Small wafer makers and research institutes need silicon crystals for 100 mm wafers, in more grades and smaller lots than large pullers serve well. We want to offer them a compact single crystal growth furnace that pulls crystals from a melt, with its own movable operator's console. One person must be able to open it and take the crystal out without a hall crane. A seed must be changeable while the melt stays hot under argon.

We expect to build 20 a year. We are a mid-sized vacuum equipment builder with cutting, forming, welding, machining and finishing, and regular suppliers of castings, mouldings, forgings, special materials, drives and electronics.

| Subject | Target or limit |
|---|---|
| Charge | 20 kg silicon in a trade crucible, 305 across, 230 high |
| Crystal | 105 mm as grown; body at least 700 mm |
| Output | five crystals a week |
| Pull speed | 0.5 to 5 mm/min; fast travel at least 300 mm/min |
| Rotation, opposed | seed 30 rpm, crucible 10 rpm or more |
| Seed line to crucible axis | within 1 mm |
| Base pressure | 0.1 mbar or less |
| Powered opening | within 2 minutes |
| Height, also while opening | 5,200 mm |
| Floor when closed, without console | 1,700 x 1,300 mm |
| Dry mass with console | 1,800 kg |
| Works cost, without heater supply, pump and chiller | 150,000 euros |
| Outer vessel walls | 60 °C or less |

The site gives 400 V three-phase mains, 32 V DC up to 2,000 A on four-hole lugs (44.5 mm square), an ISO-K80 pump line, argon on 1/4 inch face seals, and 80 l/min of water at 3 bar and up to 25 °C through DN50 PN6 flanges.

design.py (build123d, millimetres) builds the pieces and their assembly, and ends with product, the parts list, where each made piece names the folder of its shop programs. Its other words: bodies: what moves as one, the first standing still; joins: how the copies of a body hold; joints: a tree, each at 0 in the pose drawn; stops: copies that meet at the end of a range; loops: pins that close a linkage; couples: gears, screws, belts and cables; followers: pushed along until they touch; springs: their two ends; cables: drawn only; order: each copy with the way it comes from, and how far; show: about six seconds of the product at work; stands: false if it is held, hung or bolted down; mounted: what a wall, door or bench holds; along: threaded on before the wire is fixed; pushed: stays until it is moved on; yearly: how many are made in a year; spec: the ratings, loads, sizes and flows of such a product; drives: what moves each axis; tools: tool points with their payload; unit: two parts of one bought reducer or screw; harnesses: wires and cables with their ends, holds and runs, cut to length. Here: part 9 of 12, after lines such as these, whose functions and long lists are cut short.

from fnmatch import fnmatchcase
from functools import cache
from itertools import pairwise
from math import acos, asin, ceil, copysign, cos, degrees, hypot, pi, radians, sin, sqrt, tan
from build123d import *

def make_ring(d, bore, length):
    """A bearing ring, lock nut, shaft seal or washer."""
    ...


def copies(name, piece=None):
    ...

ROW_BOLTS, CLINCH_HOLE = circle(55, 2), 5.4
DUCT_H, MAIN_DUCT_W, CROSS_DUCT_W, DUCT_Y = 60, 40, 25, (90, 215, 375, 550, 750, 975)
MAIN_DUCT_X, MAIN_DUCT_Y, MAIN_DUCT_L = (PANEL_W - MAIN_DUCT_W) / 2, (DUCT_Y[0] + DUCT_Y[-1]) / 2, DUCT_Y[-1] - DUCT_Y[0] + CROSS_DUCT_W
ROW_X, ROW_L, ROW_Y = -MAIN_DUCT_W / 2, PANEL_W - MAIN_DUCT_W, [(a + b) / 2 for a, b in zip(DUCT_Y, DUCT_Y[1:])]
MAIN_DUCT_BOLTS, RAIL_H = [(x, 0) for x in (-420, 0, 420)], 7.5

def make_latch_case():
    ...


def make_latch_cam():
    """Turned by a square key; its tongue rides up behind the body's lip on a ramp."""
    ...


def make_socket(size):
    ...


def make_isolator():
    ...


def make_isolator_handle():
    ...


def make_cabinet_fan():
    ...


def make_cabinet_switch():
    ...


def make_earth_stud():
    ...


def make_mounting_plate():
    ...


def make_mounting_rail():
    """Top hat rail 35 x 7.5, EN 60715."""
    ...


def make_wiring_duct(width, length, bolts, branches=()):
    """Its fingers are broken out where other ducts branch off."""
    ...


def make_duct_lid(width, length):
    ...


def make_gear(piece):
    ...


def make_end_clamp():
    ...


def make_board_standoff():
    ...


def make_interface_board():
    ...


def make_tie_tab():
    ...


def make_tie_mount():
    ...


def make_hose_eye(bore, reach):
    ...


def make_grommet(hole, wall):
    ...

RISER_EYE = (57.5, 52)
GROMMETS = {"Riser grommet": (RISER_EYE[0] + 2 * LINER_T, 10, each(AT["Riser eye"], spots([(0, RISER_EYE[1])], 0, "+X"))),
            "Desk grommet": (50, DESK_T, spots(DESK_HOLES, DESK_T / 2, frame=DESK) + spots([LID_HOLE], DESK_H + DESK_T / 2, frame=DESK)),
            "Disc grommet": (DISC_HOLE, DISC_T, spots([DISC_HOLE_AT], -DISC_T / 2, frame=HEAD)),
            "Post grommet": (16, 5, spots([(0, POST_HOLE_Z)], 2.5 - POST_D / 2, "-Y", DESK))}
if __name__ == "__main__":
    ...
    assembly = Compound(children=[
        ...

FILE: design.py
        *copies("Latch case", make_latch_case()),  # Latch case
        *copies("Latch cam", make_latch_cam()),  # Latch cam
        *copies("M12 socket", make_socket("M12")),  # M12 socket
        *copies("M17 socket", make_socket("M17")),  # M17 socket
        *copies("M23 socket", make_socket("M23")),  # M23 socket
        *copies("Socket nut", make_ring(26, 20, 4)),  # Socket nut
        *copies("Isolator", make_isolator()),  # Isolator
        *copies("Isolator handle", make_isolator_handle()),  # Isolator handle
        *copies("Cabinet fan", make_cabinet_fan()),  # Cabinet fan
        *copies("Cabinet switch", make_cabinet_switch()),  # Cabinet switch
        *copies("Earth stud", make_earth_stud()),  # Earth stud
        *copies("Mounting plate", make_mounting_plate()),  # Mounting plate
        *copies("Mounting rail", make_mounting_rail()),  # Mounting rail
        *copies("Main duct", make_wiring_duct(MAIN_DUCT_W, MAIN_DUCT_L, MAIN_DUCT_BOLTS, [y - MAIN_DUCT_Y for y in DUCT_Y])),  # Main duct
        *copies("Main duct lid", make_duct_lid(MAIN_DUCT_W, MAIN_DUCT_L)),  # Main duct lid
        *copies("Cross duct", make_wiring_duct(CROSS_DUCT_W, ROW_L - 2, ROW_BOLTS)),  # Cross duct
        *copies("Cross duct lid", make_duct_lid(CROSS_DUCT_W, ROW_L - 2)),  # Cross duct lid
        *copies("Distribution block", make_gear("Distribution block")),  # Distribution block
        *copies("Motor breaker", make_gear("Motor breaker")),  # Motor breaker
        *copies("Line breaker", make_gear("Line breaker")),  # Line breaker
        *copies("Contactor", make_gear("Contactor")),  # Contactor
        *copies("Safety relay", make_gear("Safety relay")),  # Safety relay
        *copies("Reversing starter", make_gear("Reversing starter")),  # Reversing starter
        *copies("Flap relay", make_gear("Flap relay")),  # Flap relay
        *copies("Water relay", make_gear("Water relay")),  # Water relay
        *copies("Control supply", make_gear("Control supply")),  # Control supply
        *copies("Motor supply", make_gear("Motor supply")),  # Motor supply
        *copies("Brushless drive", make_gear("Brushless drive")),  # Brushless drive
        *copies("Servo drive", make_gear("Servo drive")),  # Servo drive
        *copies("Controller", make_gear("Controller")),  # Controller
        *copies("End clamp", make_end_clamp()),  # End clamp
        *copies("Board standoff", make_board_standoff()),  # Board standoff
        *copies("Interface board", make_interface_board()),  # Interface board
        *copies("Riser eye", make_hose_eye(*RISER_EYE)),  # Riser eye
        *copies("Tie tab", make_tie_tab()),  # Tie tab
        *copies("Riser grommet", make_grommet(*GROMMETS["Riser grommet"][:2])),  # Riser grommet
        *copies("Desk grommet", make_grommet(*GROMMETS["Desk grommet"][:2])),  # Desk grommet
        *copies("Post grommet", make_grommet(*GROMMETS["Post grommet"][:2])),  # Post grommet
        *copies("Disc grommet", make_grommet(*GROMMETS["Disc grommet"][:2])),  # Disc grommet
        *copies("Tie mount", make_tie_mount()),  # Tie mount
        *copies("Screw M3x6"),  # Screw M3x6
        *copies("Screw M4x8"),  # Screw M4x8
        *copies("Screw M4x12"),  # Screw M4x12
        *copies("Screw M4x16"),  # Screw M4x16
        *copies("Screw M5x10"),  # Screw M5x10
        *copies("Screw M5x20"),  # Screw M5x20
        *copies("Screw M5x35"),  # Screw M5x35
        *copies("Screw M6x12"),  # Screw M6x12
        *copies("Screw M6x20"),  # Screw M6x20
        *copies("Screw M6x25"),  # Screw M6x25
        *copies("Screw M8x20"),  # Screw M8x20
        *copies("Screw M8x25"),  # Screw M8x25
        *copies("Screw M8x40"),  # Screw M8x40
        *copies("Screw M8x60"),  # Screw M8x60
        *copies("Screw M8x80"),  # Screw M8x80
        *copies("Screw M10x30"),  # Screw M10x30
        *copies("Screw M10x60"),  # Screw M10x60
        *copies("Screw M10x80"),  # Screw M10x80
        *copies("Screw M12x35"),  # Screw M12x35
        *copies("Screw M12x100"),  # Screw M12x100
        *copies("Screw M16x45"),  # Screw M16x45
        *copies("Set screw M5x8"),  # Set screw M5x8
        *copies("Set screw M6x10"),  # Set screw M6x10
        *copies("Set screw M8x16"),  # Set screw M8x16
        *copies("Set screw M10x60"),  # Set screw M10x60
    ])
